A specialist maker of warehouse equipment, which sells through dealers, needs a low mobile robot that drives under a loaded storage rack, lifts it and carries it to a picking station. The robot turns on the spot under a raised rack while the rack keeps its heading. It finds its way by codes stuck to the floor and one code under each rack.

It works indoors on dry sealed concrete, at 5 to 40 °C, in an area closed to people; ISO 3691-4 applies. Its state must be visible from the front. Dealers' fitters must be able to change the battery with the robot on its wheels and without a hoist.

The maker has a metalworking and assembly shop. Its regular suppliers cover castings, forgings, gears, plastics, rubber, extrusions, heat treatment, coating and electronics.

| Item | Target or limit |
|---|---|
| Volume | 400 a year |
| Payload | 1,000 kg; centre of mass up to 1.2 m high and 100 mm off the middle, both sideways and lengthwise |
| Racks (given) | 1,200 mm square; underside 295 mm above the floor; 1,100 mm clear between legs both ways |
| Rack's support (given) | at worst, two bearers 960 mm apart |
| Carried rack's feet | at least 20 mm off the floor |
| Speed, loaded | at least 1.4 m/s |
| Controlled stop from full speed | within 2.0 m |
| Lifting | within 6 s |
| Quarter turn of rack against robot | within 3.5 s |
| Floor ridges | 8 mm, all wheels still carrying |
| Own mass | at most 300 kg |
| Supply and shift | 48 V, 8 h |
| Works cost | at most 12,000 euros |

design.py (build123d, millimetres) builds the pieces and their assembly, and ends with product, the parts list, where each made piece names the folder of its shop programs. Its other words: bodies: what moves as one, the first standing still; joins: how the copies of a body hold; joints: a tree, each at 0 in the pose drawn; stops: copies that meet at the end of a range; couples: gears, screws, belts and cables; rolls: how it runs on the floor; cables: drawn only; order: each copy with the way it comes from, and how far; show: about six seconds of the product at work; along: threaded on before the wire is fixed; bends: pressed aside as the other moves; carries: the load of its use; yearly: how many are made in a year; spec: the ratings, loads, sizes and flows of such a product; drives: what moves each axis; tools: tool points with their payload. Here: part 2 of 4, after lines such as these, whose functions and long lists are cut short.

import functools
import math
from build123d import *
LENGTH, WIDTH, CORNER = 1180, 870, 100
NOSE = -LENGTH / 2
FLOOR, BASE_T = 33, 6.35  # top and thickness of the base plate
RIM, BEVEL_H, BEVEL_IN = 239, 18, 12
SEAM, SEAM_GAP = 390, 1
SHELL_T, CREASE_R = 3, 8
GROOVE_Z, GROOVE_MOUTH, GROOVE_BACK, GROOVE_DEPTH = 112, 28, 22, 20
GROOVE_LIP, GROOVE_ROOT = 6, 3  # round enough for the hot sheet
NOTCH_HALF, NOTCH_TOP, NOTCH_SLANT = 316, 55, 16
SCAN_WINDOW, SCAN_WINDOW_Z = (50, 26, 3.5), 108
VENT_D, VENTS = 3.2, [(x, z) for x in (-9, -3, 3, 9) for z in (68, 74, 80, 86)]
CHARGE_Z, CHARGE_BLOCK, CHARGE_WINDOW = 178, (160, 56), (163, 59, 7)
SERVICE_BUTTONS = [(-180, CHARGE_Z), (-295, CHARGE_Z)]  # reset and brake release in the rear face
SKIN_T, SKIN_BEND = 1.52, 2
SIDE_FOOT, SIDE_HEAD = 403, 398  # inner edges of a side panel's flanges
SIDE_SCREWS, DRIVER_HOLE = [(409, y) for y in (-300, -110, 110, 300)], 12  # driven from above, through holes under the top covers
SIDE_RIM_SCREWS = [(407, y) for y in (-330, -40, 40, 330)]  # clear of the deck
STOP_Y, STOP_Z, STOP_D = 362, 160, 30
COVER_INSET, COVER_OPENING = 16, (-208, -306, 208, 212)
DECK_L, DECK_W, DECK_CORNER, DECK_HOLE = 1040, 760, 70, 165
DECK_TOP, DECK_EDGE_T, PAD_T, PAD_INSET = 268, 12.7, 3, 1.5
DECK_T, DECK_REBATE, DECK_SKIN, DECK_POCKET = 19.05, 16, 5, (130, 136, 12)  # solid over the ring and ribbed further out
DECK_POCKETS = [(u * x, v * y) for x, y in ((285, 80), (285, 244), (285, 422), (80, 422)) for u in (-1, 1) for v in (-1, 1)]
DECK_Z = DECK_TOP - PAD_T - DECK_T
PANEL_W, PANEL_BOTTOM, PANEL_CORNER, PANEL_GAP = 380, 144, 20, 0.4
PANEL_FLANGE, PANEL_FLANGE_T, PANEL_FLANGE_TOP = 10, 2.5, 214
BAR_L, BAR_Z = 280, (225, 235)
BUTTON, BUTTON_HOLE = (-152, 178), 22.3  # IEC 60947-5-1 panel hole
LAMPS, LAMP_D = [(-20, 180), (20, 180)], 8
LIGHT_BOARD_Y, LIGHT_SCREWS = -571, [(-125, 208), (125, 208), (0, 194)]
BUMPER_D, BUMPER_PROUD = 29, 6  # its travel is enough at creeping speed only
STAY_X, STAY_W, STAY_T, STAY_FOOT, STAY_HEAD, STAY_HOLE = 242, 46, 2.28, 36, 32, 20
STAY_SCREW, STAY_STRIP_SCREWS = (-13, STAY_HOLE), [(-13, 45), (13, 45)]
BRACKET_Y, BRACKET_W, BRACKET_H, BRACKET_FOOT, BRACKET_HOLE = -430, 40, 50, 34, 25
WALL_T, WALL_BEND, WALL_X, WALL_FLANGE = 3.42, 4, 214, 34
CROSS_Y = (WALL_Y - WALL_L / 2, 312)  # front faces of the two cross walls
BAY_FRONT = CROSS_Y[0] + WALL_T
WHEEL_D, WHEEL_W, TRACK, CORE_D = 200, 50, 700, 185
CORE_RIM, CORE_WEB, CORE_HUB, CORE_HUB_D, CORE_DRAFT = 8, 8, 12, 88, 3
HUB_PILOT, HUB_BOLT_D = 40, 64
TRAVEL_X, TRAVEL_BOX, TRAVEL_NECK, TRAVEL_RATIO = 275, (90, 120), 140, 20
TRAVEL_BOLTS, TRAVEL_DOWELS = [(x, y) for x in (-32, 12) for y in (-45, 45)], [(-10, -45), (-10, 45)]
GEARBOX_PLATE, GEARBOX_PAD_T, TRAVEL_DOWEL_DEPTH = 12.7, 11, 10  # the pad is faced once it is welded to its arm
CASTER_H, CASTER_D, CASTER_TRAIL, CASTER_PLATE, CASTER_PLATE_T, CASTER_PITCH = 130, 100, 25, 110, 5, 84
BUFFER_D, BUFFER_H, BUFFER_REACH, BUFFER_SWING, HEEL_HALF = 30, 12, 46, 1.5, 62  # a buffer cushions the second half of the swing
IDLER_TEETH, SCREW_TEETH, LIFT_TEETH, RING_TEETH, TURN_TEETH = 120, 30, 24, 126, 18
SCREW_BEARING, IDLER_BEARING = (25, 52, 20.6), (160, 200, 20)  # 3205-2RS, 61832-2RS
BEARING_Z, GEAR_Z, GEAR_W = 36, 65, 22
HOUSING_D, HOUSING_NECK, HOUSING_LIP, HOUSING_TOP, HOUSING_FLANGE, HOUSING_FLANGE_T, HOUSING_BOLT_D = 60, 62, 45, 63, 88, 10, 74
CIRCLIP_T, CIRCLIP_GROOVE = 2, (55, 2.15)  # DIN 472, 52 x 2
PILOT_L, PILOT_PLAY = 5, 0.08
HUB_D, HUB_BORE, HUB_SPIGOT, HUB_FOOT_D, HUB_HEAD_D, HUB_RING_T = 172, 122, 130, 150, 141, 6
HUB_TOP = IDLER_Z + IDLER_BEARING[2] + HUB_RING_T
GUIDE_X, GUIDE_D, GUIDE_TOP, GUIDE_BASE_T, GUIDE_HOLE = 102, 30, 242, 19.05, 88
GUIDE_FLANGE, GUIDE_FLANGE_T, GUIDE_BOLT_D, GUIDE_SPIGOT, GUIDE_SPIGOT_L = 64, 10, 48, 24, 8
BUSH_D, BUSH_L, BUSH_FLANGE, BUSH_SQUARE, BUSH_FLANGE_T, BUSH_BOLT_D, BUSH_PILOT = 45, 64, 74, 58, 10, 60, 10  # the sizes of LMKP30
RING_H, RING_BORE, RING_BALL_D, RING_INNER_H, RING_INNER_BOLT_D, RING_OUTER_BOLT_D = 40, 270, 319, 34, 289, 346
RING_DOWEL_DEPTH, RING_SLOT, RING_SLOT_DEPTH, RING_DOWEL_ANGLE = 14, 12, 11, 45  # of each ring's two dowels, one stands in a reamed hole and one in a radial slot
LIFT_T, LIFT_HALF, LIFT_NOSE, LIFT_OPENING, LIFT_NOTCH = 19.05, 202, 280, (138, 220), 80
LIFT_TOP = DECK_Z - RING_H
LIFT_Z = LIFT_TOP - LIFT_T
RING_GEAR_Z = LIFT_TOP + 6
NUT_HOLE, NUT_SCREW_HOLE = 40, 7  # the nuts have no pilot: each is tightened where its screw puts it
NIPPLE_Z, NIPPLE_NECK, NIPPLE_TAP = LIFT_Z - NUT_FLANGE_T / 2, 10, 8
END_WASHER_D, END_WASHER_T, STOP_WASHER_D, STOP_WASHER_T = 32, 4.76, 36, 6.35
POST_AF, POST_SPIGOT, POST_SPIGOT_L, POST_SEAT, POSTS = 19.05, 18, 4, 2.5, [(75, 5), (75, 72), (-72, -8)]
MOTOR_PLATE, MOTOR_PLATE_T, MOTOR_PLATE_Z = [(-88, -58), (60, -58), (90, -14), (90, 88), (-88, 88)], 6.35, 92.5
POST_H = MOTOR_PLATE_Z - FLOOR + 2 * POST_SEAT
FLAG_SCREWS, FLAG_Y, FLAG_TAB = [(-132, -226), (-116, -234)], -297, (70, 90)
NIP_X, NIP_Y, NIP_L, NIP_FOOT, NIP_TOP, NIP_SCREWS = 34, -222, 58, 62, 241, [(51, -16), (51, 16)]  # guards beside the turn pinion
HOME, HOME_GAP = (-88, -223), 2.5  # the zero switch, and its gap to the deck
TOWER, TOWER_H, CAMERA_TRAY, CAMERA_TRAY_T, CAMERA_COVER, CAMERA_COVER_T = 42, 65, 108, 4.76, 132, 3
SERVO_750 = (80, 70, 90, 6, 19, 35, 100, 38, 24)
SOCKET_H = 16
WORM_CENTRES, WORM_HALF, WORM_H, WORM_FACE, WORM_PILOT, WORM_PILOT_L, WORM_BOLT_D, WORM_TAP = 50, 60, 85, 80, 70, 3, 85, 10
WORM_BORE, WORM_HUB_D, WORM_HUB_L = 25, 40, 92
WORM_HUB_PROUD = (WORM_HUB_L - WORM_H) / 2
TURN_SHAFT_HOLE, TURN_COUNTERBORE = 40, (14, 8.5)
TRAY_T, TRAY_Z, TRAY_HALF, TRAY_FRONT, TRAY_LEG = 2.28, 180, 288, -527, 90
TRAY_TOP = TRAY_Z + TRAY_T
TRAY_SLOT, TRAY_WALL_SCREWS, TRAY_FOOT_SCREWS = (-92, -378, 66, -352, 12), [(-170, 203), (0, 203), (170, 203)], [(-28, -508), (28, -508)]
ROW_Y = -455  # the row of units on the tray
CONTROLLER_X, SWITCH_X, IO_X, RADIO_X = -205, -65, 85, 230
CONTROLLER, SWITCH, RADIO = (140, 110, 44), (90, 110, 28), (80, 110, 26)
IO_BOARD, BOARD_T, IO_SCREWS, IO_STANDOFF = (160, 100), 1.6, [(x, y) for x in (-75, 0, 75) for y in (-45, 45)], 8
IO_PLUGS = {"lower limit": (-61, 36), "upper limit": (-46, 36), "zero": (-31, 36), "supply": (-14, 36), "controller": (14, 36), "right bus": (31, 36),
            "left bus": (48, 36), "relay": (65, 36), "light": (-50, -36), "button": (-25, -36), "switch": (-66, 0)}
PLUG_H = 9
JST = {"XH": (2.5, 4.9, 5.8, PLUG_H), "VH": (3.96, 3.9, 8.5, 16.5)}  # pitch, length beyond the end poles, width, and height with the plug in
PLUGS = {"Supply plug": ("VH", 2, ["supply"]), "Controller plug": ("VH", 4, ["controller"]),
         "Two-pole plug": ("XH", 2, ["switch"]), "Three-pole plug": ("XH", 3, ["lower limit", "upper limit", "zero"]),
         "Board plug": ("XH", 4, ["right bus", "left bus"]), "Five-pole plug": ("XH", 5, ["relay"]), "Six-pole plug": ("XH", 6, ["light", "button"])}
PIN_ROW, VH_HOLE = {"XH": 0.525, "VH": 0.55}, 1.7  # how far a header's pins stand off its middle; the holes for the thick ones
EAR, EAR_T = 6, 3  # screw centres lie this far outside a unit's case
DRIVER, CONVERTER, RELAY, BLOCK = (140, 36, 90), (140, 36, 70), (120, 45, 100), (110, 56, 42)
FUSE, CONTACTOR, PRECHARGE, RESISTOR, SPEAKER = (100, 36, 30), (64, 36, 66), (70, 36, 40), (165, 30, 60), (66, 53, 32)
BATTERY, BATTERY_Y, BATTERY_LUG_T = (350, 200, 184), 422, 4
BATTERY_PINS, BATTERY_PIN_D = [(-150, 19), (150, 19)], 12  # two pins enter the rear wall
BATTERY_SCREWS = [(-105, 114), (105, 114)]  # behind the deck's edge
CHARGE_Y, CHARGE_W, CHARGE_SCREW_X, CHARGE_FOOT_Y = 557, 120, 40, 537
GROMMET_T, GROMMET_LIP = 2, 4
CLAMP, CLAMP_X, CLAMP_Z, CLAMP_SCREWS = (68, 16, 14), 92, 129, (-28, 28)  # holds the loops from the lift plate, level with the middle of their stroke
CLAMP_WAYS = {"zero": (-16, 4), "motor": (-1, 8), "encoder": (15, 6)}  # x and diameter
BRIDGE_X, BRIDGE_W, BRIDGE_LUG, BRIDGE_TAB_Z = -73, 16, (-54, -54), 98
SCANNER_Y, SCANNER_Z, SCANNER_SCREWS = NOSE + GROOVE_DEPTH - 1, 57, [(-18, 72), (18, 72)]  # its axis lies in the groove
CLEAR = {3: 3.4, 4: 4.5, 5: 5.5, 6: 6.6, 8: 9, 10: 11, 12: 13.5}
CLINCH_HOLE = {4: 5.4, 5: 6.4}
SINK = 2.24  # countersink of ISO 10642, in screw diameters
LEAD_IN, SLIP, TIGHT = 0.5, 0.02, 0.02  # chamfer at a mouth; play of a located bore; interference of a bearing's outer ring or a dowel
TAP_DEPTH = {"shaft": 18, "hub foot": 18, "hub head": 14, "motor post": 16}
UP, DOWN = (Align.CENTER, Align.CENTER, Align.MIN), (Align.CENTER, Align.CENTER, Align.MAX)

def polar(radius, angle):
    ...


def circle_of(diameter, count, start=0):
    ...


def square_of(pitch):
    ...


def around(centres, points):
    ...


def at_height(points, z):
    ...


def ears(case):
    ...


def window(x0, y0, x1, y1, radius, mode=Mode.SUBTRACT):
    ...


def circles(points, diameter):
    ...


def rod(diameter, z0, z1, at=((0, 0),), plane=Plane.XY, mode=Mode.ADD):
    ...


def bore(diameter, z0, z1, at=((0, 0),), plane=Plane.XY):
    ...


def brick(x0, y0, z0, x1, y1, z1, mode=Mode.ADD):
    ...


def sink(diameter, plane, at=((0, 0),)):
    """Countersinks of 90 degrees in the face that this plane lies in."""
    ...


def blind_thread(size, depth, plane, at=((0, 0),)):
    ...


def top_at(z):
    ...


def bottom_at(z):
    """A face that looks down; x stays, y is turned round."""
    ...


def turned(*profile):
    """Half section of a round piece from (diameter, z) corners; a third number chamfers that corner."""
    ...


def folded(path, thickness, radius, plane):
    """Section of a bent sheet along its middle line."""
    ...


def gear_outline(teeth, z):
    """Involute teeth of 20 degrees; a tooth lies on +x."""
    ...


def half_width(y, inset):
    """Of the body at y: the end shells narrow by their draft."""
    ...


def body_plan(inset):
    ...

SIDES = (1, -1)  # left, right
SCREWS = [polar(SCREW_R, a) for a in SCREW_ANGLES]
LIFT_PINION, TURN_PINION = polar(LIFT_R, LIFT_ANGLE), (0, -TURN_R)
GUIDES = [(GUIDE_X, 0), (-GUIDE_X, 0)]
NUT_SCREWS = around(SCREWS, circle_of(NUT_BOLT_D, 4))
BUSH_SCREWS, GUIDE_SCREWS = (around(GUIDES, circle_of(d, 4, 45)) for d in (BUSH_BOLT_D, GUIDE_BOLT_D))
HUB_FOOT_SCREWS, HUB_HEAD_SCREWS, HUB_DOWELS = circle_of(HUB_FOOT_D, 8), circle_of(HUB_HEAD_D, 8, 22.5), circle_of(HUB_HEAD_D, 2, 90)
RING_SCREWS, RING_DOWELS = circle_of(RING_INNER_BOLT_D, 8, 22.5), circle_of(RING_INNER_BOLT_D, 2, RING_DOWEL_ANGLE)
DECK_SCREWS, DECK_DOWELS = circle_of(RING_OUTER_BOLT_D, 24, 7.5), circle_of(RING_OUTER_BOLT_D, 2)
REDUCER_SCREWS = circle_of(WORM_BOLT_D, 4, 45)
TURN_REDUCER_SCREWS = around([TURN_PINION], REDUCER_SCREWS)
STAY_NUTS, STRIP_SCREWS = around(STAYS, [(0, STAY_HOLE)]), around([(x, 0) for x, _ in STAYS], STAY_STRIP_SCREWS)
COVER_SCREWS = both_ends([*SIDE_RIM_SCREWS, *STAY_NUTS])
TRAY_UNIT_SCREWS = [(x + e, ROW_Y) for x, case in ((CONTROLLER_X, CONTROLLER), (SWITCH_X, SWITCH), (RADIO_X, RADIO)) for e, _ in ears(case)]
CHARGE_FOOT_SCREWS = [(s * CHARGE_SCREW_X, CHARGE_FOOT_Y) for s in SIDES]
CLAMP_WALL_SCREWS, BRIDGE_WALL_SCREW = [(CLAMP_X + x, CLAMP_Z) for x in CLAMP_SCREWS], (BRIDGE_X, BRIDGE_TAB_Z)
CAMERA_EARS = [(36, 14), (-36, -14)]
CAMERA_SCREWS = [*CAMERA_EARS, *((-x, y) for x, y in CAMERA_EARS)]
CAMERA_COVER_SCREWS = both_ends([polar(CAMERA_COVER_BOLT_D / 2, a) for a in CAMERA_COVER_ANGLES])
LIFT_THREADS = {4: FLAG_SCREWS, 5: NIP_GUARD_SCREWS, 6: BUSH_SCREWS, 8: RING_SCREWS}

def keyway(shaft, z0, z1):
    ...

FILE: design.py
def make_bearing_ring():
    with BuildPart() as ring:
        with BuildSketch():
            Circle(HUB_D / 2 + 1.5)
            circles([(0, 0)], IDLER_BEARING[0] + 0.6)
        extrude(amount=HUB_RING_T)
    return ring.part


GUIDE_Z = HUB_TOP + GUIDE_BASE_T


def make_guide_base():
    with BuildPart() as base:
        with BuildSketch(top_at(HUB_TOP)) as outline:
            Circle(HUB_D / 2)
            SlotCenterToCenter(2 * GUIDE_X, GUIDE_FLANGE + 4)
            fillet([v for v in outline.vertices() if 1 < abs(v.Y) and abs(v.X) < GUIDE_X - 1], 15)
            circles([(0, 0)], GUIDE_HOLE)
            circles(HUB_HEAD_SCREWS, CLEAR[6])
            circles(HUB_DOWELS, 6 + SLIP)
            circles(square_of(2 * TOWER), 5)
            circles([BRIDGE_LUG], 4)
            circles(GUIDES, GUIDE_SPIGOT)
            circles(GUIDE_SCREWS, 8)
        extrude(amount=GUIDE_BASE_T)
        sink(GUIDE_SPIGOT + 2 * LEAD_IN, top_at(GUIDE_Z), GUIDES)
    return base.part


GUIDE_FOOT, GUIDE_ROOT = GUIDE_Z - GUIDE_SPIGOT_L, GUIDE_Z + GUIDE_FLANGE_T
GUIDE_PROFILE = [(0, GUIDE_FOOT), (GUIDE_SPIGOT - 2 * SLIP, GUIDE_FOOT, 1), (GUIDE_SPIGOT - 2 * SLIP, GUIDE_Z), (GUIDE_FLANGE, GUIDE_Z), (GUIDE_FLANGE, GUIDE_ROOT, LEAD_IN),
                 (GUIDE_D + 4, GUIDE_ROOT), (GUIDE_D, GUIDE_ROOT + 5), (GUIDE_D, GUIDE_TOP, 1), (0, GUIDE_TOP)]


def make_guide_post():
    with BuildPart() as post:
        revolve(turned(*GUIDE_PROFILE), Axis.Z)
        bore(CLEAR[8], GUIDE_Z, GUIDE_ROOT, circle_of(GUIDE_BOLT_D, 4, 45))
    return post.part


POST_FIT = POST_SPIGOT - 2 * SLIP


def make_motor_post():
    """Its ends stand in bored seats of the base plate and the motor plate, and so fix the pinion's centre distance."""
    with BuildPart() as post:
        with BuildSketch(top_at(POST_SPIGOT_L)):
            RegularPolygon(POST_AF / 2, 6, major_radius=False)
        extrude(amount=POST_H - 2 * POST_SPIGOT_L)
        revolve(turned((0, 0), (POST_FIT, 0, LEAD_IN), (POST_FIT, POST_H, LEAD_IN), (0, POST_H)), Axis.Z)
        blind_thread(8, TAP_DEPTH["motor post"], bottom_at(0))
        blind_thread(8, TAP_DEPTH["motor post"], top_at(POST_H))
    return post.part


def make_motor_plate():
    with BuildPart() as plate:
        with BuildSketch() as outline:
            Polygon(*MOTOR_PLATE, align=None)
            fillet(outline.vertices(), 12)
            circles([(0, 0)], WORM_PILOT)
            circles(POSTS + REDUCER_SCREWS, CLEAR[8])
        extrude(amount=MOTOR_PLATE_T)
        bore(POST_SPIGOT, 0, POST_SEAT, POSTS)
    return plate.part


def ring_slot(plane, at, angle=0):
    """Takes a dowel of the slewing ring: it clocks the ring, and leaves the distance to the other dowel free."""
    with BuildSketch(plane) as slot:
        with Locations(at):
            SlotOverall(RING_SLOT, 8 + SLIP, rotation=angle)
    extrude(slot.sketch, amount=-RING_SLOT_DEPTH, mode=Mode.SUBTRACT)


def make_lift_plate():
    shoulder = math.sqrt(LIFT_NOSE**2 - LIFT_HALF**2)
    with BuildPart() as plate:
        with BuildSketch(top_at(LIFT_Z)) as outline:
            with BuildLine():
                Polyline((-LIFT_HALF, -shoulder), (-LIFT_HALF, LIFT_HALF), (LIFT_HALF, LIFT_HALF), (LIFT_HALF, -shoulder))
                ThreePointArc((LIFT_HALF, -shoulder), (0, -LIFT_NOSE), (-LIFT_HALF, -shoulder))
            make_face()
            fillet(outline.vertices(), 30)
            circles([LIFT_PINION], LIFT_NOTCH)  # for the lift reducer's hub and the end of its shaft
            RectangleRounded(*LIFT_OPENING, 45, mode=Mode.SUBTRACT)
            circles(SCREWS, NUT_HOLE)
            circles(GUIDES, BUSH_D)
            circles([TURN_PINION], TURN_SHAFT_HOLE)
            circles(NUT_SCREWS, NUT_SCREW_HOLE)
            circles(TURN_REDUCER_SCREWS, CLEAR[8])
            circles(RING_DOWELS[1:], 8 + SLIP)
            circles([HOME], 12)  # M12 x 1
            for size, points in LIFT_THREADS.items():
                circles(points, size)
        extrude(amount=LIFT_T)
        ring_slot(top_at(LIFT_TOP), RING_DOWELS[0], RING_DOWEL_ANGLE)
        bore(WORM_PILOT, LIFT_Z, LIFT_Z + PILOT_L, [TURN_PINION])
        bore(TURN_COUNTERBORE[0], LIFT_TOP - TURN_COUNTERBORE[1], LIFT_TOP, TURN_REDUCER_SCREWS)
        sink(BUSH_D + 2 * LEAD_IN, bottom_at(LIFT_Z), GUIDES)
        with Locations((*TURN_PINION, LIFT_Z)):
            Cone(WORM_PILOT / 2 + LEAD_IN, WORM_PILOT / 2, LEAD_IN, align=UP, mode=Mode.SUBTRACT)
    return plate.part


def make_limit_flag():
    left, right, z = FLAG_SCREWS[0][0] - 10, FLAG_SCREWS[1][0] + 10, LIFT_Z - TRAY_T / 2
    with BuildPart() as flag:
        path = [(FLAG_SCREWS[0][1] + 9, z), (FLAG_Y + TRAY_T / 2, z), (FLAG_Y + TRAY_T / 2, FLAG_TAB[0])]
        extrude(folded(path, TRAY_T, TRAY_T, Plane.YZ.offset(left)), amount=right - left + 8, dir=(1, 0, 0))
        brick(left + 20, FLAG_Y, FLAG_TAB[1], right + 8, FLAG_Y + TRAY_T, LIFT_Z - 14, Mode.SUBTRACT)  # only the lower tab is sensed
        bore(CLEAR[4], LIFT_Z - TRAY_T, LIFT_Z, FLAG_SCREWS)
    return flag.part


def make_pinion_guard():
    """Keeps fingers from the nip between the turn pinion and the slewing ring."""
    half = TRAY_T / 2
    with BuildPart() as guard:
        extrude(folded([(NIP_FOOT, LIFT_TOP + half), (NIP_X + half, LIFT_TOP + half), (NIP_X + half, NIP_TOP)], TRAY_T, TRAY_T, Plane.XZ), amount=NIP_L / 2, both=True)
        bore(CLEAR[5], LIFT_TOP, LIFT_TOP + TRAY_T, NIP_SCREWS)
    return guard.part


def washer(outside, thickness):
    with BuildPart() as disc:
        with BuildSketch():
            Circle(outside / 2)
            circles([(0, 0)], 8.5)
        extrude(amount=thickness)
    return disc.part


def make_end_washer():
    return washer(END_WASHER_D, END_WASHER_T)


def make_stop_washer():
    return washer(STOP_WASHER_D, STOP_WASHER_T)


def make_camera_tray():
    with BuildPart() as tray:
        with BuildSketch():
            RectangleRounded(CAMERA_TRAY, CAMERA_TRAY, 12)
            circles(square_of(2 * TOWER), CLEAR[5])
            circles(CAMERA_SCREWS, 4)
            circles(CAMERA_COVER_SCREWS, 5)
        extrude(amount=CAMERA_TRAY_T)
    return tray.part


# ================================================================ made pieces: deck and skin
def make_camera_cover():
    with BuildPart() as cover:
        with BuildSketch():
            Circle(CAMERA_COVER / 2)
            circles([(0, 0)], 52)
            circles(CAMERA_COVER_SCREWS, CLEAR[5])
        extrude(amount=CAMERA_COVER_T)
    return cover.part


def make_deck():
    with BuildPart() as deck:
        with BuildSketch(top_at(DECK_T - DECK_EDGE_T)):
            RectangleRounded(DECK_W, DECK_L, DECK_CORNER)
        extrude(amount=DECK_EDGE_T)
        with BuildSketch():
            RectangleRounded(DECK_W - 2 * DECK_REBATE, DECK_L - 2 * DECK_REBATE, DECK_CORNER - DECK_REBATE)
        extrude(amount=DECK_T - DECK_EDGE_T)
        bore(DECK_HOLE, 0, DECK_T)
        chamfer(deck.edges().group_by(Axis.Z)[-1], PAD_INSET)
        with BuildSketch():
            with Locations(*DECK_POCKETS):
                RectangleRounded(*DECK_POCKET)
        extrude(amount=DECK_T - DECK_SKIN, mode=Mode.SUBTRACT)
        bore(CLEAR[8], 0, DECK_T, DECK_SCREWS)
        sink(8 * SINK, top_at(DECK_T), DECK_SCREWS)
        bore(8 + SLIP, 0, DECK_T, DECK_DOWELS[1:])
        ring_slot(bottom_at(0), DECK_DOWELS[0])
        bore(8, 0, DECK_T, [HOME])  # for the steel screw that marks zero, which lies flush in the underside
        sink(8 * SINK, bottom_at(0), [(HOME[0], -HOME[1])])
    return deck.part


def make_deck_pad():
    with BuildPart() as pad:
        with BuildSketch():
            RectangleRounded(DECK_W - 2 * PAD_INSET, DECK_L - 2 * PAD_INSET, DECK_CORNER - PAD_INSET)
            circles([(0, 0)], DECK_HOLE + 2 * PAD_INSET)
        extrude(amount=PAD_T)
    return pad.part


def crease_z(inset):
    return RIM - BEVEL_H - inset * math.tan(math.atan2(BEVEL_IN, BEVEL_H) / 2)


def bevel_y(z, inset):
    """Of the front bevel at height z, inset from its outer face."""
    return NOSE + inset + (z - crease_z(inset)) * BEVEL_IN / BEVEL_H


@functools.cache
def shell_form(inset, over):
    """The solid body of an end shell, inset from its outer face, and running over its edges."""
    crease, top, bottom = crease_z(inset), RIM + over, FLOOR - over
    nose, back = NOSE + inset, -SEAM + 40
    wide = WIDTH - 2 * inset - half_width(-SEAM - 40, inset)
    lean = (GROOVE_MOUTH - GROOVE_BACK) / 2 / GROOVE_DEPTH
    flank = lambda depth: GROOVE_MOUTH / 2 - lean * depth + inset * math.hypot(1, lean)
    with BuildPart() as form:
        with BuildSketch(top_at(bottom)) as plan:
            Polygon((-half_width(nose, inset), nose), (half_width(nose, inset), nose), (wide, back), (-wide, back), align=None)
            fillet(plan.vertices().group_by(Axis.Y)[0], CORNER - inset)
        extrude(amount=top - bottom)
        lid = form.faces().sort_by(Axis.Z)[-1]
        chamfer([e for e in lid.edges() if e.center().Y < back - 1], bevel_y(top, inset) - nose, top - crease, reference=lid)
        fillet([e for e in form.edges() if abs(e.center().Z - crease) < 0.01 and e.center().Y < back - 1], CREASE_R - inset)
        with BuildSketch(Plane.YZ.shift_origin((0, NOSE, GROOVE_Z))) as groove:
            depth = GROOVE_DEPTH + inset
            Polygon((-5, -flank(-5)), (depth, -flank(depth)), (depth, flank(depth)), (-5, flank(-5)), align=None)
            fillet(groove.vertices().group_by(Axis.X)[-1], GROOVE_ROOT + inset)
        before = form.part
        cutter = extrude(amount=WIDTH, both=True, mode=Mode.SUBTRACT)
        fillet(new_edges(before, cutter, combined=form.part), GROOVE_LIP - inset)
    return form.part


def bumper_outline(gap):
    half = [(NOTCH_HALF + NOTCH_SLANT - gap * 1.5, FLOOR), (NOTCH_HALF - gap / 2, NOTCH_TOP - gap)]
    return [*half, *((-x, z) for x, z in half[::-1])]


def panel_outline(grow):
    half, bottom = PANEL_W / 2 + grow, PANEL_BOTTOM - grow
    with BuildSketch(Plane.XZ) as outline:
        window(-half, bottom, half, RIM + 2 * PANEL_CORNER, PANEL_CORNER + grow, Mode.ADD)
    return outline.sketch


@functools.cache
def end_shell():
    with BuildPart() as shell:
        add(shell_form(0, 2))
        add(shell_form(SHELL_T, 5), mode=Mode.SUBTRACT)
        brick(-WIDTH, NOSE - 1, FLOOR, WIDTH, -SEAM - SEAM_GAP / 2, RIM, Mode.INTERSECT)
        with BuildSketch(Plane.XZ):
            Polygon(*bumper_outline(0), align=None)
        extrude(amount=LENGTH, mode=Mode.SUBTRACT)
    return shell.part


def make_front_shell():
    with BuildPart() as shell:
        add(end_shell())
        extrude(panel_outline(PANEL_GAP), amount=LENGTH, mode=Mode.SUBTRACT)
        with BuildSketch(Plane.XZ):
            with Locations((0, SCAN_WINDOW_Z)):
                RectangleRounded(*SCAN_WINDOW)
            with Locations(*VENTS):
                Circle(VENT_D / 2)
        extrude(amount=LENGTH, mode=Mode.SUBTRACT)
    return shell.part

def make_rear_shell():
    """From the same forming tool as the front shell."""
    with BuildPart() as shell:
        add(end_shell())
        with BuildSketch(Plane.XZ):
            with Locations((0, CHARGE_Z)):
                RectangleRounded(*CHARGE_WINDOW)
            with Locations(*SERVICE_BUTTONS):
                Circle(BUTTON_HOLE / 2)
        extrude(amount=LENGTH, mode=Mode.SUBTRACT)
    return shell.part


def make_side_panel():
    half = SKIN_T / 2
    x, top = WIDTH / 2 - half, RIM - half
    path = [(SIDE_FOOT, FLOOR + half), (x, FLOOR + half), (x, crease_z(half)), (x + NOSE + half - bevel_y(top, half), top), (SIDE_HEAD, top)]
    with BuildPart() as panel:
        extrude(folded(path, SKIN_T, SKIN_BEND, Plane.XZ), amount=SEAM - SEAM_GAP / 2, both=True)
        bore(CLEAR[5], FLOOR, FLOOR + SKIN_T, SIDE_SCREWS)
        bore(DRIVER_HOLE, RIM - SKIN_T, RIM, SIDE_SCREWS)
        bore(CLINCH_HOLE[4], RIM - SKIN_T, RIM, SIDE_RIM_SCREWS)
        bore(STOP_D + 0.5, x - half, x + half, [(STOP_Y, STOP_Z)], Plane.YZ)
    return panel.part


def top_cover(end):
    """One of two halves, which slide out from under the deck."""
    with BuildPart() as cover:
        with BuildSketch():
            add(body_plan(COVER_INSET))
            window(*COVER_OPENING, 15)
            circles(COVER_SCREWS, 5)
        extrude(amount=SKIN_T)
        brick(-WIDTH, end * SEAM_GAP / 2, 0, WIDTH, end * LENGTH, SKIN_T, Mode.INTERSECT)
    return cover.part


def make_front_cover():
    return top_cover(-1)


def make_rear_cover():
    return top_cover(1)


def make_shell_stay():
    """Glued behind the groove; it is screwed down on the base plate and carries a contact strip and a top cover."""
    half = STAY_T / 2
    path = [(STAY_FOOT, FLOOR + half), (half, FLOOR + half), (half, RIM - half), (STAY_HEAD, RIM - half)]
    with BuildPart() as stay:
        extrude(folded(path, STAY_T, STAY_T, Plane.YZ), amount=STAY_W / 2, both=True)
        bore(CLEAR[5], FLOOR, FLOOR + STAY_T, [STAY_SCREW])
        bore(DRIVER_HOLE, RIM - STAY_T, RIM, [STAY_SCREW])
        bore(CLEAR[5], -STAY_T, 0, STAY_STRIP_SCREWS, Plane.XZ)
        bore(CLINCH_HOLE[4], RIM - STAY_T, RIM, [(0, STAY_HOLE)])
    return stay.part


def make_shell_bracket():
    """Glued into a shell's side."""
    half = SKIN_T / 2
    with BuildPart() as bracket:
        extrude(folded([(BRACKET_FOOT, half), (half, half), (half, BRACKET_H)], SKIN_T, SKIN_BEND, Plane.YZ), amount=BRACKET_W / 2, both=True)
        bore(CLEAR[5], 0, SKIN_T, [(0, BRACKET_HOLE)])
    return bracket.part


def behind_front(inset, half, top):
    """All that lies behind the front face and its bevel, inset from them."""
    with BuildPart() as room:
        with BuildSketch(Plane.YZ) as section:
            Polygon((NOSE + inset, 100), (NOSE + 70, 100), (NOSE + 70, top), (bevel_y(top, inset), top), (NOSE + inset, crease_z(inset)), align=None)
            fillet(section.vertices().sort_by_distance((NOSE + inset, crease_z(inset), 0))[0], CREASE_R - inset)
        extrude(amount=half, both=True)
    return room.part


PANEL_BACK = Plane((0, NOSE + SHELL_T, 0), x_dir=(1, 0, 0), z_dir=(0, -1, 0))


def make_end_panel():
    boss = LIGHT_BOARD_Y - NOSE - SHELL_T
    with BuildPart() as panel:
        add(behind_front(0, PANEL_W, RIM))
        add(behind_front(SHELL_T, PANEL_W + 1, RIM + 1), mode=Mode.SUBTRACT)
        extrude(panel_outline(0), amount=LENGTH, mode=Mode.INTERSECT)
        with BuildSketch(PANEL_BACK):  # the flange that is glued behind the shell
            add(panel_outline(PANEL_FLANGE).moved(Rot(-90, 0, 0)))
            add(panel_outline(-PANEL_FLANGE_T).moved(Rot(-90, 0, 0)), mode=Mode.SUBTRACT)
            with Locations((0, PANEL_FLANGE_TOP)):
                Rectangle(WIDTH, 100, align=(Align.CENTER, Align.MIN), mode=Mode.SUBTRACT)
        extrude(amount=-PANEL_FLANGE_T)
        with Locations(PANEL_BACK), Locations(*LIGHT_SCREWS):  # bosses for the light board
            Cone(3, 3.25, boss, align=DOWN)
            Cone(1.2, 1.05, boss, align=DOWN, mode=Mode.SUBTRACT)
        bore(BUTTON_HOLE, 0, SHELL_T, [BUTTON], PANEL_BACK)
        bore(LAMP_D, 0, SHELL_T, LAMPS, PANEL_BACK)
        brick(-BAR_L / 2 - 0.3, NOSE, BAR_Z[0], BAR_L / 2 + 0.3, NOSE + 30, BAR_Z[1], Mode.SUBTRACT)
    return panel.part


BAR_SECTION = [(bevel_y(z, inset), z) for z, inset in ((BAR_Z[0] + 0.1, -0.5), (BAR_Z[0] + 0.1, SHELL_T), (BAR_Z[0] - 2, SHELL_T), (BAR_Z[0] - 2, SHELL_T + 2),
                                                       (BAR_Z[1] + 2, SHELL_T + 2), (BAR_Z[1] + 2, SHELL_T), (BAR_Z[1] - 0.1, SHELL_T), (BAR_Z[1] - 0.1, -0.5))]


def make_light_bar():
    with BuildPart() as bar:
        with BuildSketch(Plane.YZ):
            Polygon(*BAR_SECTION, align=None)
        extrude(amount=BAR_L / 2, both=True)
    return bar.part


# ================================================================ made pieces: electrics
LIGHT_OUTLINE = [(-32, 168), (32, 168), (32, 201), (142, 201), (142, 235), (-142, 235), (-142, 201), (-32, 201)]
LIGHT_PLUG = (60, 212)


def make_light_board():
    """Its parts look forward; y counts from the floor."""
    with BuildPart() as board:
        with BuildSketch() as outline:
            Polygon(*LIGHT_OUTLINE, align=None)
            fillet(outline.vertices(), 2)
            circles(LIGHT_SCREWS, 3.2)
        extrude(amount=BOARD_T)
    return board.part


def make_io_board():
    with BuildPart() as board:
        with BuildSketch():
            RectangleRounded(*IO_BOARD, 3)
            circles(IO_SCREWS, 3.2)
            for series, poles, (name,) in (PLUGS["Supply plug"], PLUGS["Controller plug"]):
                with Locations(IO_PLUGS[name]), Locations((0, PIN_ROW[series])), GridLocations(JST[series][0], 0, poles, 1):
                    Circle(VH_HOLE / 2, mode=Mode.SUBTRACT)
        extrude(amount=BOARD_T)
    return board.part


def make_electronics_tray():
    """A table over the caster beam; its front leg carries the scanner."""
    half = TRAY_T / 2
    back, front, foot = CROSS_Y[0] - half, TRAY_FRONT + half, TRAY_FOOT_SCREWS[0][1] + 11
    path = [(back, TRAY_WALL_SCREWS[0][1] + 11), (back, TRAY_Z + half), (front, TRAY_Z + half), (front, FLOOR + half), (foot, FLOOR + half)]
    with BuildPart() as tray:
        extrude(folded(path, TRAY_T, TRAY_T, Plane.YZ), amount=TRAY_HALF, both=True)
        for s in SIDES:
            brick(s * TRAY_LEG / 2, TRAY_FRONT, FLOOR, s * TRAY_HALF, foot, TRAY_Z - 20, Mode.SUBTRACT)
            brick(s * (WALL_X - 10), CROSS_Y[0] - 8, TRAY_Z, s * TRAY_HALF, CROSS_Y[0], RIM, Mode.SUBTRACT)
        with BuildSketch(top_at(TRAY_Z)):
            window(*TRAY_SLOT, Mode.ADD)
        extrude(amount=TRAY_T, mode=Mode.SUBTRACT)
        bore(CLINCH_HOLE[4], TRAY_Z, TRAY_TOP, TRAY_UNIT_SCREWS)
        bore(4.2, TRAY_Z, TRAY_TOP, around([(IO_X, ROW_Y)], IO_SCREWS))
        bore(CLEAR[5], FLOOR, FLOOR + TRAY_T, TRAY_FOOT_SCREWS)
        bore(12, TRAY_Z, TRAY_TOP, TRAY_FOOT_SCREWS)  # for the driver
        bore(CLEAR[5], -CROSS_Y[0], -CROSS_Y[0] + TRAY_T, TRAY_WALL_SCREWS, Plane.XZ)
        bore(CLEAR[4], -TRAY_FRONT - TRAY_T, -TRAY_FRONT, SCANNER_SCREWS, Plane.XZ)
    return tray.part


def make_cable_bridge():
    """The cameras' leads are tied to it; it takes them over the idler gear and past the turn reducer."""
    half, left, (x, y) = TRAY_T / 2, BRIDGE_X - BRIDGE_W / 2, BRIDGE_LUG
    with BuildPart() as bridge:
        path = [(y + 8, GUIDE_Z + half), (BAY_FRONT + half, GUIDE_Z + half), (BAY_FRONT + half, BRIDGE_TAB_Z - 9)]
        extrude(folded(path, TRAY_T, TRAY_T, Plane.YZ.offset(BRIDGE_X)), amount=BRIDGE_W / 2, both=True)
        brick(left, y - 8, GUIDE_Z, x + 6, y + 8, GUIDE_Z + TRAY_T)
        with BuildSketch(top_at(GUIDE_Z)):
            with Locations(BRIDGE_LUG):
                SlotCenterToCenter(3, CLEAR[4], rotation=90)
        extrude(amount=TRAY_T, mode=Mode.SUBTRACT)
        bore(CLEAR[4], -BAY_FRONT - TRAY_T, -BAY_FRONT, [BRIDGE_WALL_SCREW], Plane.XZ)
    return bridge.part


def make_charge_bracket():
    half = WALL_T / 2
    path = [(CHARGE_FOOT_Y - 11, FLOOR + half), (CHARGE_Y - half, FLOOR + half), (CHARGE_Y - half, CHARGE_Z + 20)]
    with BuildPart() as bracket:
        extrude(folded(path, WALL_T, WALL_BEND, Plane.YZ), amount=CHARGE_W / 2, both=True)
        bore(CLEAR[5], FLOOR, FLOOR + WALL_T, CHARGE_FOOT_SCREWS)
        bore(CLEAR[5], -CHARGE_Y, -CHARGE_Y + WALL_T, [(s * CHARGE_SCREW_X, CHARGE_Z) for s in SIDES], Plane.XZ)
    return bracket.part


# ================================================================ bought pieces: standard parts
def hex_socket(size, top, depth):
    with BuildSketch(top_at(top)) as socket:
        RegularPolygon(size / 2, 6, major_radius=False)
    extrude(socket.sketch, amount=-depth, mode=Mode.SUBTRACT)


@functools.cache
def screw(name):
    """By its name, such as ISO4762 M8x25."""
    standard, size = name.split(" M")
    d, length = map(int, size.split("x"))
    cap, key = {3: (5.5, 2.5), 4: (7, 3), 5: (8.5, 4), 6: (10, 5), 8: (13, 6)}[d]
    head = {"ISO4762": [(d, 0), (cap, 0), (cap, d, d / 10), (0, d)],
            "ISO7380": [(d, 0), (min(1.9 * d, 14), 0), (min(1.9 * d, 14), 0.1 * d), (1.5 * d, 0.35 * d), (0.9 * d, 0.55 * d), (0, 0.55 * d)],
            "ISO10642": [(d, -(SINK - 1) * d / 2), (SINK * d, 0), (0, 0)]}[standard]
    with BuildPart() as part:
        revolve(turned((0, -length), (d, -length, min(0.12 * d, 0.6)), *head), Axis.Z)
        hex_socket(key if standard == "ISO4762" else 0.62 * d, head[-1][1], 0.4 * d)
    return part.part


def ring(inside, outside, height):
    with BuildPart() as part:
        rod(outside, 0, height)
        bore(inside, 0, height)
    return part.part


def dowel(d, length):
    with BuildPart() as pin:
        revolve(turned((0, 0), (d, 0, d / 10), (d, length, d / 10), (0, length)), Axis.Z)
    return pin.part


def inner_ring(bearing):
    d, outside, width = bearing
    return ring(d, d + 0.32 * (outside - d), width)


def outer_ring(bearing):
    d, outside, width = bearing
    return ring(d + 0.32 * (outside - d) + 0.6, outside, width)


def clinch_nut(size):
    with BuildPart() as nut:
        rod({4: 7.9, 5: 8.7}[size], 0, 2)
        rod(CLINCH_HOLE[size], -0.9, 0)
        bore(size, -0.9, 2)
    return nut.part


def thin_nut(size, across, height):
    with BuildPart() as nut:
        with BuildSketch():
            RegularPolygon(across / 2, 6, major_radius=False)
            circles([(0, 0)], size)
        extrude(amount=height)
    return nut.part


def make_board_screw():
    with BuildPart() as part:
        revolve(turned((0, -9.5), (0.6, -9.5), (2.9, -7.2), (2.9, 0), (5.5, 0), (5.5, 1.4), (3.6, 2.4), (0, 2.4)), Axis.Z)
    return part.part


def parallel_key(size):
    with BuildPart() as key:
        with BuildSketch(Plane.YZ):
            SlotOverall(size[2], size[0], rotation=90)
        extrude(amount=size[1])
    return key.part


def make_screw_bearing_outer():
    """With the balls and the seals, which lie below its faces."""
    with BuildPart() as outer:
        add(outer_ring(SCREW_BEARING))
        bore(HOUSING_LIP, 0, 0.8)
        bore(HOUSING_LIP, SCREW_BEARING[2] - 0.8, SCREW_BEARING[2])
    return outer.part


def make_circlip():
    with BuildPart() as clip:
        with BuildSketch():
            Circle(CIRCLIP_GROOVE[0] / 2)
            circles([(1, 0)], 47.6)
            Rectangle(CIRCLIP_GROOVE[0], 9, align=(Align.MIN, Align.CENTER), mode=Mode.SUBTRACT)
            with Locations(polar(23.5, 19), polar(23.5, -19)):
                Circle(3)
                Circle(1.25, mode=Mode.SUBTRACT)
        extrude(amount=CIRCLIP_T)
    return clip.part


def make_grease_nipple():
    """Its head leans 45 degrees toward +x."""
    with BuildPart() as nipple:
        rod(6, -5.5, NIPPLE_NECK)
        with BuildSketch():
            RegularPolygon(4.5, 6, major_radius=False)
        extrude(amount=NIPPLE_NECK + 2)
        head = Plane((0, 0, NIPPLE_NECK), z_dir=(1, 0, 1))
        rod(5, 0, 8, plane=head)
        rod(6.5, 7, 11, plane=head)
    return nipple.part


def make_buffer():
    with BuildPart() as buffer:
        rod(BUFFER_D, 0, BUFFER_H)
        rod(8, -8, 0)
    return buffer.part


def make_camera_standoff():
    with BuildPart() as standoff:
        add(thin_nut(5, 8, TOWER_H))
        rod(5, -10, TOWER_H - 12)
    return standoff.part


def make_guide_bush():
    with BuildPart() as bush:
        revolve(turned((GUIDE_D + 0.1, BUSH_PILOT - BUSH_L), (BUSH_D, BUSH_PILOT - BUSH_L, 1), (BUSH_D, -BUSH_FLANGE_T), (BUSH_FLANGE, -BUSH_FLANGE_T), (BUSH_FLANGE, 0),
                       (BUSH_D - 0.04, 0), (BUSH_D - 0.04, BUSH_PILOT, LEAD_IN), (GUIDE_D + 0.1, BUSH_PILOT)), Axis.Z)
        Box(BUSH_SQUARE, BUSH_SQUARE, 2 * BUSH_L, mode=Mode.INTERSECT)
        bore(CLEAR[6], -BUSH_FLANGE_T, 0, circle_of(BUSH_BOLT_D, 4, 45))
    return bush.part


# ================================================================ bought pieces: drives
def motor_bolts(servo):
    return circle_of(servo[2], 4, 45)


def motor_sockets(servo):
    """Where the power and the encoder lead leave, in the motor's own frame."""
    flange, *_, stator, brake, encoder = servo
    return [(0, flange / 2 + SOCKET_H, z) for z in (14 - stator, -stator - brake - encoder / 2)]


def servo_stator(servo):
    flange, pilot, _, bolt, shaft, _, stator, _, _ = servo
    with BuildPart() as case:
        with BuildSketch():
            RectangleRounded(flange, flange, 5)
        extrude(amount=-stator)
        with Locations(*at_height(square_of(flange), -10)):
            Box(2 * flange / 5 - 2, 2 * flange / 5 - 2, stator, align=DOWN, mode=Mode.SUBTRACT)
        with Locations(*at_height(circle_of(flange, 4, 0)[::2], -18)), GridLocations(0, flange / 6, 1, 3):
            Box(3, 3, stator - 30, align=DOWN, mode=Mode.SUBTRACT)
        rod(pilot - 0.04, 0, 3)
        x, y, z = motor_sockets(servo)[0]
        brick(-10, flange / 2, z - 11, 10, y, z + 11)
        bore(CLEAR[bolt], -10, 0, motor_bolts(servo))
        bore(shaft + 1.06, -stator, 3)
        bore(0.55 * flange + 1, 13.9 - stator, -15.9)
    return case.part


def motor_key(servo, z0, z1, play=0, mode=Mode.ADD):
    """DIN 6885: 6 wide on a shaft of 19, 5 on one of 14."""
    shaft, key = servo[4], servo[3]
    brick(0, -key / 2, z0, shaft / 2 + key / 2 - 0.5 + play, key / 2, z1, mode)


def servo_rotor(servo):
    flange, _, _, _, shaft, length, stator, brake, encoder = servo
    tail, disc = -stator - brake - encoder / 2, -stator - brake / 2
    with BuildPart() as rotor:
        revolve(turned((0, tail), (8, tail), (8, disc - 2), (0.7 * flange, disc - 2), (0.7 * flange, disc + 2), (shaft + 1, disc + 2), (shaft + 1, 14 - stator),
                       (0.55 * flange, 14 - stator), (0.55 * flange, -16), (shaft + 1, -16), (shaft + 1, 5), (shaft, 5), (shaft, length, 1), (0, length)), Axis.Z)
        motor_key(servo, 8, length - 3)
    return rotor.part


def servo_brake(servo):
    flange, _, _, _, shaft, _, stator, brake, _ = servo
    disc = -stator - brake / 2
    with BuildPart() as case:
        revolve(turned((9, -stator - brake), (flange - 4, -stator - brake, 1), (flange - 4, -stator), (shaft + 2, -stator), (shaft + 2, disc + 2.2),
                       (0.7 * flange + 1, disc + 2.2), (0.7 * flange + 1, disc - 2.2), (9, disc - 2.2)), Axis.Z)
    return case.part


def servo_encoder(servo):
    flange, *_, stator, brake, encoder = servo
    front = -stator - brake
    with BuildPart() as cap:
        revolve(turned((0, front - encoder), (flange - 8, front - encoder, 3), (flange - 8, front), (0, front)), Axis.Z)
        x, y, z = motor_sockets(servo)[1]
        brick(-8, 10, z - 7, 8, y, z + 7)
        bore(8.1, front - encoder / 2 - 1, front)
    return cap.part


def reducer_input(servo, d, end):
    """Keyed hollow shaft with its pinion or worm, in the motor's frame."""
    shaft, length = servo[4:6]
    with BuildPart() as part:
        revolve(turned((shaft, 5), (shaft + 13, 5), (shaft + 13, length + 4), (d, length + 4), (d, end, 2), (0, end), (0, length + 1), (shaft, length + 1)), Axis.Z)
        motor_key(servo, 5, length + 1, 0.3, Mode.SUBTRACT)
    return part.part


def motor_seat(servo, plane, d, end):
    """Pilot, room for the input and tapped holes, in the face that takes a motor."""
    bore(servo[1], 0, 4, plane=plane)
    bore(servo[4] + 14, 0, servo[5] + 4.1, plane=plane)
    bore(d + 0.06, 0, end + 0.1, plane=plane)
    bore(servo[3], 0, 17, motor_bolts(servo), plane)


TRAVEL_SEAT = Plane((0, -TRAVEL_NECK, 0), x_dir=(-1, 0, 0), z_dir=(0, 1, 0))
TRAVEL_INPUT, HUB_FACE = (20, TRAVEL_NECK - 28), TRACK / 2 - CORE_HUB / 2 - TRAVEL_X
TRAVEL_FACES = (top_at(TRAVEL_BOX[1] / 2), Plane((0, 0, -TRAVEL_BOX[1] / 2), x_dir=(1, 0, 0), z_dir=(0, 0, -1)))


def make_travel_reducer():
    half = TRAVEL_BOX[0] / 2
    with BuildPart() as case:
        with BuildSketch(Plane.YZ):
            RectangleRounded(TRAVEL_BOX[1], TRAVEL_BOX[1], 6)
        extrude(amount=half, both=True)
        with BuildSketch(TRAVEL_SEAT):
            RectangleRounded(SERVO_750[0], SERVO_750[0], 5)
        extrude(amount=TRAVEL_NECK - TRAVEL_BOX[1] / 2)
        rod(96, half, half + 3, plane=Plane.YZ)
        rod(70, -half - 2, -half, plane=Plane.YZ)
        bore(45.06, -40.1, half + 3, plane=Plane.YZ)
        bore(98, -12, 24.1, plane=Plane.YZ)
        motor_seat(SERVO_750, TRAVEL_SEAT, *TRAVEL_INPUT)
        for face in TRAVEL_FACES:
            bore(8, -18, 0, TRAVEL_BOLTS, face)
            bore(8 + SLIP, -TRAVEL_DOWEL_DEPTH, 0, TRAVEL_DOWELS, face)
    return case.part


def make_travel_output():
    neck = TRAVEL_BOX[0] / 2 + 4
    with BuildPart() as output:
        revolve(turned((0, -40), (45, -40), (45, 10.5), (96, 10.5), (96, 24), (45, 24), (45, neck), (84, neck), (84, HUB_FACE), (HUB_PILOT - 0.04, HUB_FACE),
                       (HUB_PILOT - 0.04, HUB_FACE + CORE_HUB - 1, 1), (0, HUB_FACE + CORE_HUB - 1)), Axis.Z)
        bore(8, HUB_FACE - 17, HUB_FACE, circle_of(HUB_BOLT_D, 6, 30))
    return output.part


WORM_INPUT, WORM_WHEEL = (WORM_CENTRES / 2, WORM_FACE + WORM_HALF - 10), 1.5 * WORM_CENTRES - 1


def worm_seat(hand):
    return Plane((hand * WORM_FACE, WORM_CENTRES, WORM_H / 2), x_dir=(0, hand, 0), z_dir=(-hand, 0, 0))


def worm_reducer(hand, servo):
    with BuildPart() as case:
        with BuildSketch():
            window(-WORM_HALF, -WORM_HALF, WORM_HALF, 1.7 * WORM_CENTRES, 14, Mode.ADD)
        extrude(amount=WORM_H)
        with Locations((0, -WORM_HALF, WORM_H / 2)), GridLocations(WORM_HALF / 3, 0, 5, 1):
            Box(WORM_HALF / 6, 12, WORM_H - 20, mode=Mode.SUBTRACT)
        with BuildSketch(worm_seat(hand)):
            RectangleRounded(servo[0], servo[0], 5)
        extrude(amount=WORM_FACE - WORM_HALF + 10)
        rod(WORM_PILOT - 0.04, -WORM_PILOT_L, WORM_H + WORM_PILOT_L)
        bore(WORM_HUB_D + 0.06, -WORM_PILOT_L, WORM_H + WORM_PILOT_L)
        bore(WORM_WHEEL + 3, WORM_H / 2 - 10.1, WORM_H / 2 + 10.1)
        motor_seat(servo, worm_seat(hand), *WORM_INPUT)
        bore(8, 0, WORM_TAP + 2, REDUCER_SCREWS)
    return case.part


def make_worm_output():
    """Worm wheel on its hollow shaft."""
    with BuildPart() as output:
        rod(WORM_HUB_D, -WORM_HUB_PROUD, WORM_H + WORM_HUB_PROUD)
        rod(WORM_WHEEL, WORM_H / 2 - 10, WORM_H / 2 + 10)
        bore(WORM_BORE, -WORM_HUB_PROUD, WORM_H + WORM_HUB_PROUD)
        keyway(WORM_BORE, -WORM_HUB_PROUD, WORM_H + WORM_HUB_PROUD)
    return output.part


RING_RACE_Z, RING_SINK = LIFT_TOP + RING_H / 2, 9


def ring_race(play):
    with Locations((0, 0, RING_RACE_Z)):
        Torus(RING_BALL_D / 2, 7 + play, mode=Mode.SUBTRACT if play else Mode.ADD)


def make_ring_inner():
    top = LIFT_TOP + RING_INNER_H
    with BuildPart() as inner:
        revolve(turned((RING_BORE, LIFT_TOP, 1), (RING_BALL_D - 1, LIFT_TOP), (RING_BALL_D - 1, top), (RING_BORE, top, 1)), Axis.Z)
        ring_race(0)
        bore(CLEAR[8], LIFT_TOP, top, RING_SCREWS)
        bore(14, top - RING_SINK, top, RING_SCREWS)
        bore(8, LIFT_TOP, LIFT_TOP + RING_DOWEL_DEPTH, RING_DOWELS)
    return inner.part


def make_ring_outer():
    with BuildPart() as outer:
        extrude(gear_outline(RING_TEETH, RING_GEAR_Z), amount=GEAR_W, dir=(0, 0, 1))
        rod(RING_OUTER_BOLT_D + 22, RING_GEAR_Z + GEAR_W, DECK_Z)
        bore(RING_BALL_D + 1, RING_GEAR_Z, DECK_Z)
        ring_race(0.05)
        bore(8, DECK_Z - 20, DECK_Z, DECK_SCREWS)
        bore(8, DECK_Z - RING_DOWEL_DEPTH, DECK_Z, DECK_DOWELS)
    return outer.part


CASTER_RACE = CASTER_H - CASTER_PLATE_T - 11
CASTER_AXLE = Plane((0, CASTER_TRAIL, CASTER_D / 2), x_dir=(0, 1, 0), z_dir=(1, 0, 0))


def make_caster_plate():
    with BuildPart() as plate:
        with BuildSketch(top_at(CASTER_H)):
            RectangleRounded(CASTER_PLATE, CASTER_PLATE, 10)
            circles(square_of(CASTER_PITCH), CLEAR[8])
        extrude(amount=-CASTER_PLATE_T)
        rod(80, CASTER_RACE, CASTER_H - CASTER_PLATE_T)
        rod(20, CASTER_RACE - 8.1, CASTER_RACE)
        rod(30, CASTER_RACE - 11, CASTER_RACE - 8.1)
    return plate.part


def make_caster_fork():
    with BuildPart() as fork:
        with BuildSketch(Plane.YZ) as cheek:
            Polygon((-22, CASTER_RACE - 8), (22, CASTER_RACE - 8), (CASTER_TRAIL + 19, CASTER_D / 2 - 16), (CASTER_TRAIL - 14, CASTER_D / 2 - 16), align=None)
            fillet(cheek.vertices().group_by(Axis.Y)[0], 11)
        extrude(amount=34, both=True)
        brick(-30, -50, 0, 30, 60, CASTER_RACE, Mode.SUBTRACT)
        rod(82, CASTER_RACE - 8, CASTER_RACE)
        bore(20.1, CASTER_RACE - 8, CASTER_RACE)
        rod(12, -34, 34, plane=CASTER_AXLE)
        rod(19, -37, -34, plane=CASTER_AXLE)
        rod(19, 34, 37, plane=CASTER_AXLE)
    return fork.part


def make_caster_wheel():
    half = [(12.06, 29.9), (24, 29.9), (24, 24), (76, 24), (80, 28), (CASTER_D, 28, 3), (CASTER_D, 3, 3), (24, 3)]
    with BuildPart() as twin:
        revolve(turned(*half, *((d, -z, *edge) for d, z, *edge in half[::-1])), Axis.Z)
    return twin.part


# ================================================================ bought pieces: electrics
def eared_case(case, sockets=(), plane=None, plug=(13, 13)):
    """A unit that two M4 screws hold by its ears; its sockets stand on the top, or on the face given."""
    length, width, height = case
    with BuildPart() as unit:
        with BuildSketch():
            RectangleRounded(length, width, 3)
        extrude(amount=height)
        chamfer(unit.edges().group_by(Axis.Z)[-1], 1.5)
        with BuildSketch():
            RectangleRounded(length + 4 * EAR - 2, min(width, 36), 3)
            circles(ears(case), CLEAR[4])
        extrude(amount=EAR_T)
        with Locations(plane or top_at(height)), Locations(*sockets):
            Box(*plug, PLUG_H, align=UP)
    return unit.part


def back_face(case):
    return Plane((0, case[1] / 2, 16), x_dir=(1, 0, 0), z_dir=(0, 1, 0))


DRIVER_SOCKETS = {"supply": (58, 0), "motor": (34, 0), "encoder": (10, 0), "resistor": (-14, 8), "speed": (-14, -8), "stop": (-36, 8), "stop on": (-36, -8),
                  "bus": (-58, 8), "bus on": (-58, -8)}
BLOCK_SOCKETS = {"plus": (38, 13), "minus": (38, -13), "left": (10, -13), "turn": (-12, -13), "right": (10, 13), "lift": (-12, 13)}
RELAY_ROWS = {11: ("coil", "precharge", "left stop", "rear strip", "buttons", "board", "right speed"),
              -11: ("bus", "left speed", "left drivers", "right drivers", "right stop", "scanner", "front strip")}
RELAY_SOCKETS = {name: (48 - 16 * k, v) for v, row in RELAY_ROWS.items() for k, name in enumerate(row)}
CONVERTER_SOCKETS = {"in": (45, 0), "out": (-45, 0), "remote": (-15, 9)}
FUSE_SOCKETS = {"in": (22, 0), "out": (-30, 0)}
CONTACTOR_SOCKETS = {"in": (22, 0), "out": (-22, 0), "coil": (0, 9), "poles": (0, -9)}
PRECHARGE_SOCKETS, RESISTOR_SOCKETS = {"poles": (-20, -9), "control": (20, 0)}, {"in": (40, 0)}
CONTROLLER_SOCKETS = {"speaker": (-45, 0), "board": (15, 0), "network": (45, 0)}
SWITCH_SOCKETS = {name: (16 * k - 32, 0) for k, name in enumerate(("controller", "down", "up", "scanner", "radio"))}


def make_servo_driver():
    with BuildPart() as driver:
        add(eared_case(DRIVER, DRIVER_SOCKETS.values()))
        with Locations((0, -DRIVER[1] / 2, 8)), GridLocations(10, 0, 12, 1):
            Box(5, 10, DRIVER[2] - 16, align=UP, mode=Mode.SUBTRACT)
    return driver.part


def make_controller():
    with BuildPart() as controller:
        add(eared_case(CONTROLLER, CONTROLLER_SOCKETS.values(), back_face(CONTROLLER)))
        with Locations((0, 0, CONTROLLER[2])), GridLocations(10, 0, 12, 1):
            Box(5, CONTROLLER[1] - 14, 12, mode=Mode.SUBTRACT)
    return controller.part


def make_network_switch():
    with BuildPart() as switch:
        add(eared_case(SWITCH, SWITCH_SOCKETS.values(), back_face(SWITCH)))
        brick(22, -6, SWITCH[2], 34, 6, SWITCH[2] + 4)
    return switch.part


def make_radio():
    with BuildPart() as radio:
        add(eared_case(RADIO, [(-20, 0)], back_face(RADIO)))
        rod(9, RADIO[1] / 2, RADIO[1] / 2 + 38, [(-28, 14), (28, 14)], Plane.XZ)
    return radio.part


def make_speaker():
    size, pitch, height = SPEAKER
    with BuildPart() as speaker:
        with BuildSketch():
            RectangleRounded(size, size, 6)
            circles(square_of(pitch), CLEAR[4])
        extrude(amount=EAR_T)
        revolve(turned((0, EAR_T), (60, EAR_T), (36, height - 12), (42, height - 12), (42, height), (0, height)), Axis.Z)
        revolve(turned((0, 0), (54, 0), (0, 14)), Axis.Z, mode=Mode.SUBTRACT)
    return speaker.part


BATTERY_SOCKETS = {"plus": (1, -70, 116), "minus": (1, -30, 116), "logic": (-1, -70, 116), "data": (-1, -30, 116)}
BATTERY_PLUG, BATTERY_CHARGE_X = 12, 135


def make_battery():
    width, length, height = BATTERY
    with BuildPart() as battery:
        with BuildSketch():
            RectangleRounded(width, length, 8)
        extrude(amount=height)
        chamfer(battery.edges().group_by(Axis.Z)[-1], 3)
        with BuildSketch():
            with Locations(*BATTERY_SCREWS):
                RectangleRounded(50, 36, 4)
            circles(BATTERY_SCREWS, CLEAR[6])
        extrude(amount=BATTERY_LUG_T)
        rod(BATTERY_PIN_D, length / 2, length / 2 + 11, BATTERY_PINS, Plane.XZ)
        with Locations(Plane.XZ.offset(length / 2 + 11)), Locations(*BATTERY_PINS):
            Cone(BATTERY_PIN_D / 2, 3, 5, align=UP)
        brick(-70, -8, height, 70, 8, height + 16)  # handle
        brick(-58, -8, height, 58, 8, height + 10, Mode.SUBTRACT)
        for side, y, z in BATTERY_SOCKETS.values():
            rod(20, min(side * width / 2, side * (width / 2 + BATTERY_PLUG)), max(side * width / 2, side * (width / 2 + BATTERY_PLUG)), [(y, z)], Plane.YZ)
        rod(18, -length / 2 - 8, -length / 2, [(s * BATTERY_CHARGE_X, CHARGE_Z - FLOOR) for s in SIDES], Plane.XZ)
    return battery.part


CHARGE_DEPTH = LENGTH / 2 - CHARGE_Y - 2


def make_charge_block():
    with BuildPart() as block:
        with BuildSketch():
            RectangleRounded(*CHARGE_BLOCK, 6)
        extrude(amount=CHARGE_DEPTH)
        bore(5, 0, 12, [(s * CHARGE_SCREW_X, 0) for s in SIDES])
        with Locations(*[(s * CHARGE_SCREW_X, 0, CHARGE_DEPTH) for s in SIDES]):
            add(make_charge_contact(), mode=Mode.SUBTRACT)
    return block.part


def make_charge_contact():
    with BuildPart() as contact:
        with BuildSketch(top_at(-4)):
            RectangleRounded(60, 36, 4)
        extrude(amount=6)
    return contact.part


SCANNER_BACK = TRAY_FRONT - SCANNER_Y
SCANNER_SOCKETS = {"network": (-31, 20, SCANNER_Z + 15), "fields": (31, 20, SCANNER_Z + 15)}

def make_scanner():
    """Its head looks along the groove to both corners."""
    top = SCANNER_Z + 33
    with BuildPart() as scanner:
        with BuildSketch(top_at(SCANNER_Z)):
            window(-25, -15, 25, SCANNER_BACK, 3, Mode.ADD)
        extrude(amount=top - SCANNER_Z)
        revolve(turned((0, top), (22, top), (22, GROOVE_Z - 7.5), (36, GROOVE_Z - 7.5), (35, GROOVE_Z + 7.5, 1), (0, GROOVE_Z + 7.5)), Axis.Z)
        bore(4, -SCANNER_BACK, 8 - SCANNER_BACK, SCANNER_SCREWS, Plane.XZ)
        x, y, z = SCANNER_SOCKETS["fields"]
        rod(10, -x, x, [(y, z)], Plane.YZ)
    return scanner.part


CAMERA_SOCKET = (0, -36, 20)


def make_code_camera():
    with BuildPart() as camera:
        with BuildSketch():
            RectangleRounded(56, 56, 5)
        extrude(amount=44)
        with BuildSketch():
            with Locations(*CAMERA_EARS):
                RectangleRounded(20, 12, 3)
            circles(CAMERA_EARS, CLEAR[4])
        extrude(amount=EAR_T)
        revolve(turned((0, 44), (50, 44), (50, 68, 1), (40, 68), (24, 63), (24, 66), (0, 67)), Axis.Z)  # ring light and lens
        rod(12, 28, -CAMERA_SOCKET[1], [(0, CAMERA_SOCKET[2])], Plane.XZ)
    return camera.part


SENSOR_L = 55


def make_proximity_switch():
    with BuildPart() as switch:
        revolve(turned((0, -SENSOR_L), (9, -SENSOR_L), (9, 5 - SENSOR_L), (12, 5 - SENSOR_L), (12, 0, LEAD_IN), (0, 0)), Axis.Z)
    return switch.part


def board_plug(series, poles):
    """Header with its keyed plug."""
    pitch, ends, width, height = JST[series]
    with BuildPart() as plug:
        Box(pitch * (poles - 1) + ends, width, height, align=UP)
    return plug.part


def edge_grommet(x0, y0, x1, y1, radius, wall):
    """A rubber U round the edge of this window, in a wall that stands on z = 0."""
    def rim(out, mode):
        window(x0 - out, y0 - out, x1 + out, y1 + out, radius + out, mode)
    with BuildPart() as strip:
        for inside, z, height, mode in ((-GROMMET_T, -GROMMET_T, wall + 2 * GROMMET_T, Mode.ADD), (0, 0, wall, Mode.SUBTRACT)):
            with BuildSketch(top_at(z)):
                rim(GROMMET_LIP, Mode.ADD)
                rim(inside, Mode.SUBTRACT)
            extrude(amount=height, mode=mode)
    return strip.part


def wall_grommet(length, height, radius):
    return edge_grommet(-length / 2, -height / 2, length / 2, height / 2, radius, WALL_T)


def make_cable_clamp():
    with BuildPart() as clamp:
        Box(*CLAMP)
        for x, d in CLAMP_WAYS.values():
            bore(d, -CLAMP[2], CLAMP[2], [(x, 0)])
        bore(CLEAR[4], -CLAMP[1], CLAMP[1], [(x, 0) for x in CLAMP_SCREWS], Plane.XZ)
    return clamp.part


# ================================================================ bought pieces that show
STOP_L, BUTTON_L = 48, 36


def make_stop_case():
    with BuildPart() as case:
        revolve(turned((0, -STOP_L), (28, -STOP_L), (28, -18), (STOP_D, -18), (STOP_D, 0), (35, 0), (34, 1.5), (27, 1.5), (27, -10), (0, -10)), Axis.Z)
    return case.part


def make_stop_head():
    with BuildPart() as head:
        revolve(turned((0, -10), (14, -10), (14, -6), (26, -6), (26, -1.5), (20, -0.3), (0, 0)), Axis.Z)
    return head.part


def make_button_case():
    with BuildPart() as case:
        revolve(turned((0, -BUTTON_L), (20, -BUTTON_L), (20, -14), (22, -14), (22, 0), (30, 0), (28, 2.5), (23, 2.5), (23, 1), (0, 1)), Axis.Z)
    return case.part


def make_button_cap():
    with BuildPart() as cap:
        revolve(turned((0, 1), (22.6, 1), (22.6, 3.5, 0.8), (0, 3.5)), Axis.Z)
    return cap.part


def make_lamp_lens():
    with BuildPart() as lens:
        revolve(turned((0, -16), (LAMP_D - 0.1, -16, 0.5), (LAMP_D - 0.1, 0), (11, 0), (10, 1.2), (0, 1.8)), Axis.Z)
    return lens.part


BUMPER_BACK, BUMPER_LEAD = NOSE - BUMPER_PROUD + BUMPER_D, (295, FLOOR + 11)


def make_contact_strip():
    with BuildPart() as strip:
        with BuildSketch(Plane.XZ.offset(-BUMPER_BACK)):
            Polygon(*bumper_outline(1), align=None)
        extrude(amount=BUMPER_D)
        chamfer(strip.faces().sort_by(Axis.Y)[0].edges(), 2)
        bore(5, -BUMPER_BACK, 10 - BUMPER_BACK, STRIP_SCREWS, Plane.XZ)
    return strip.part
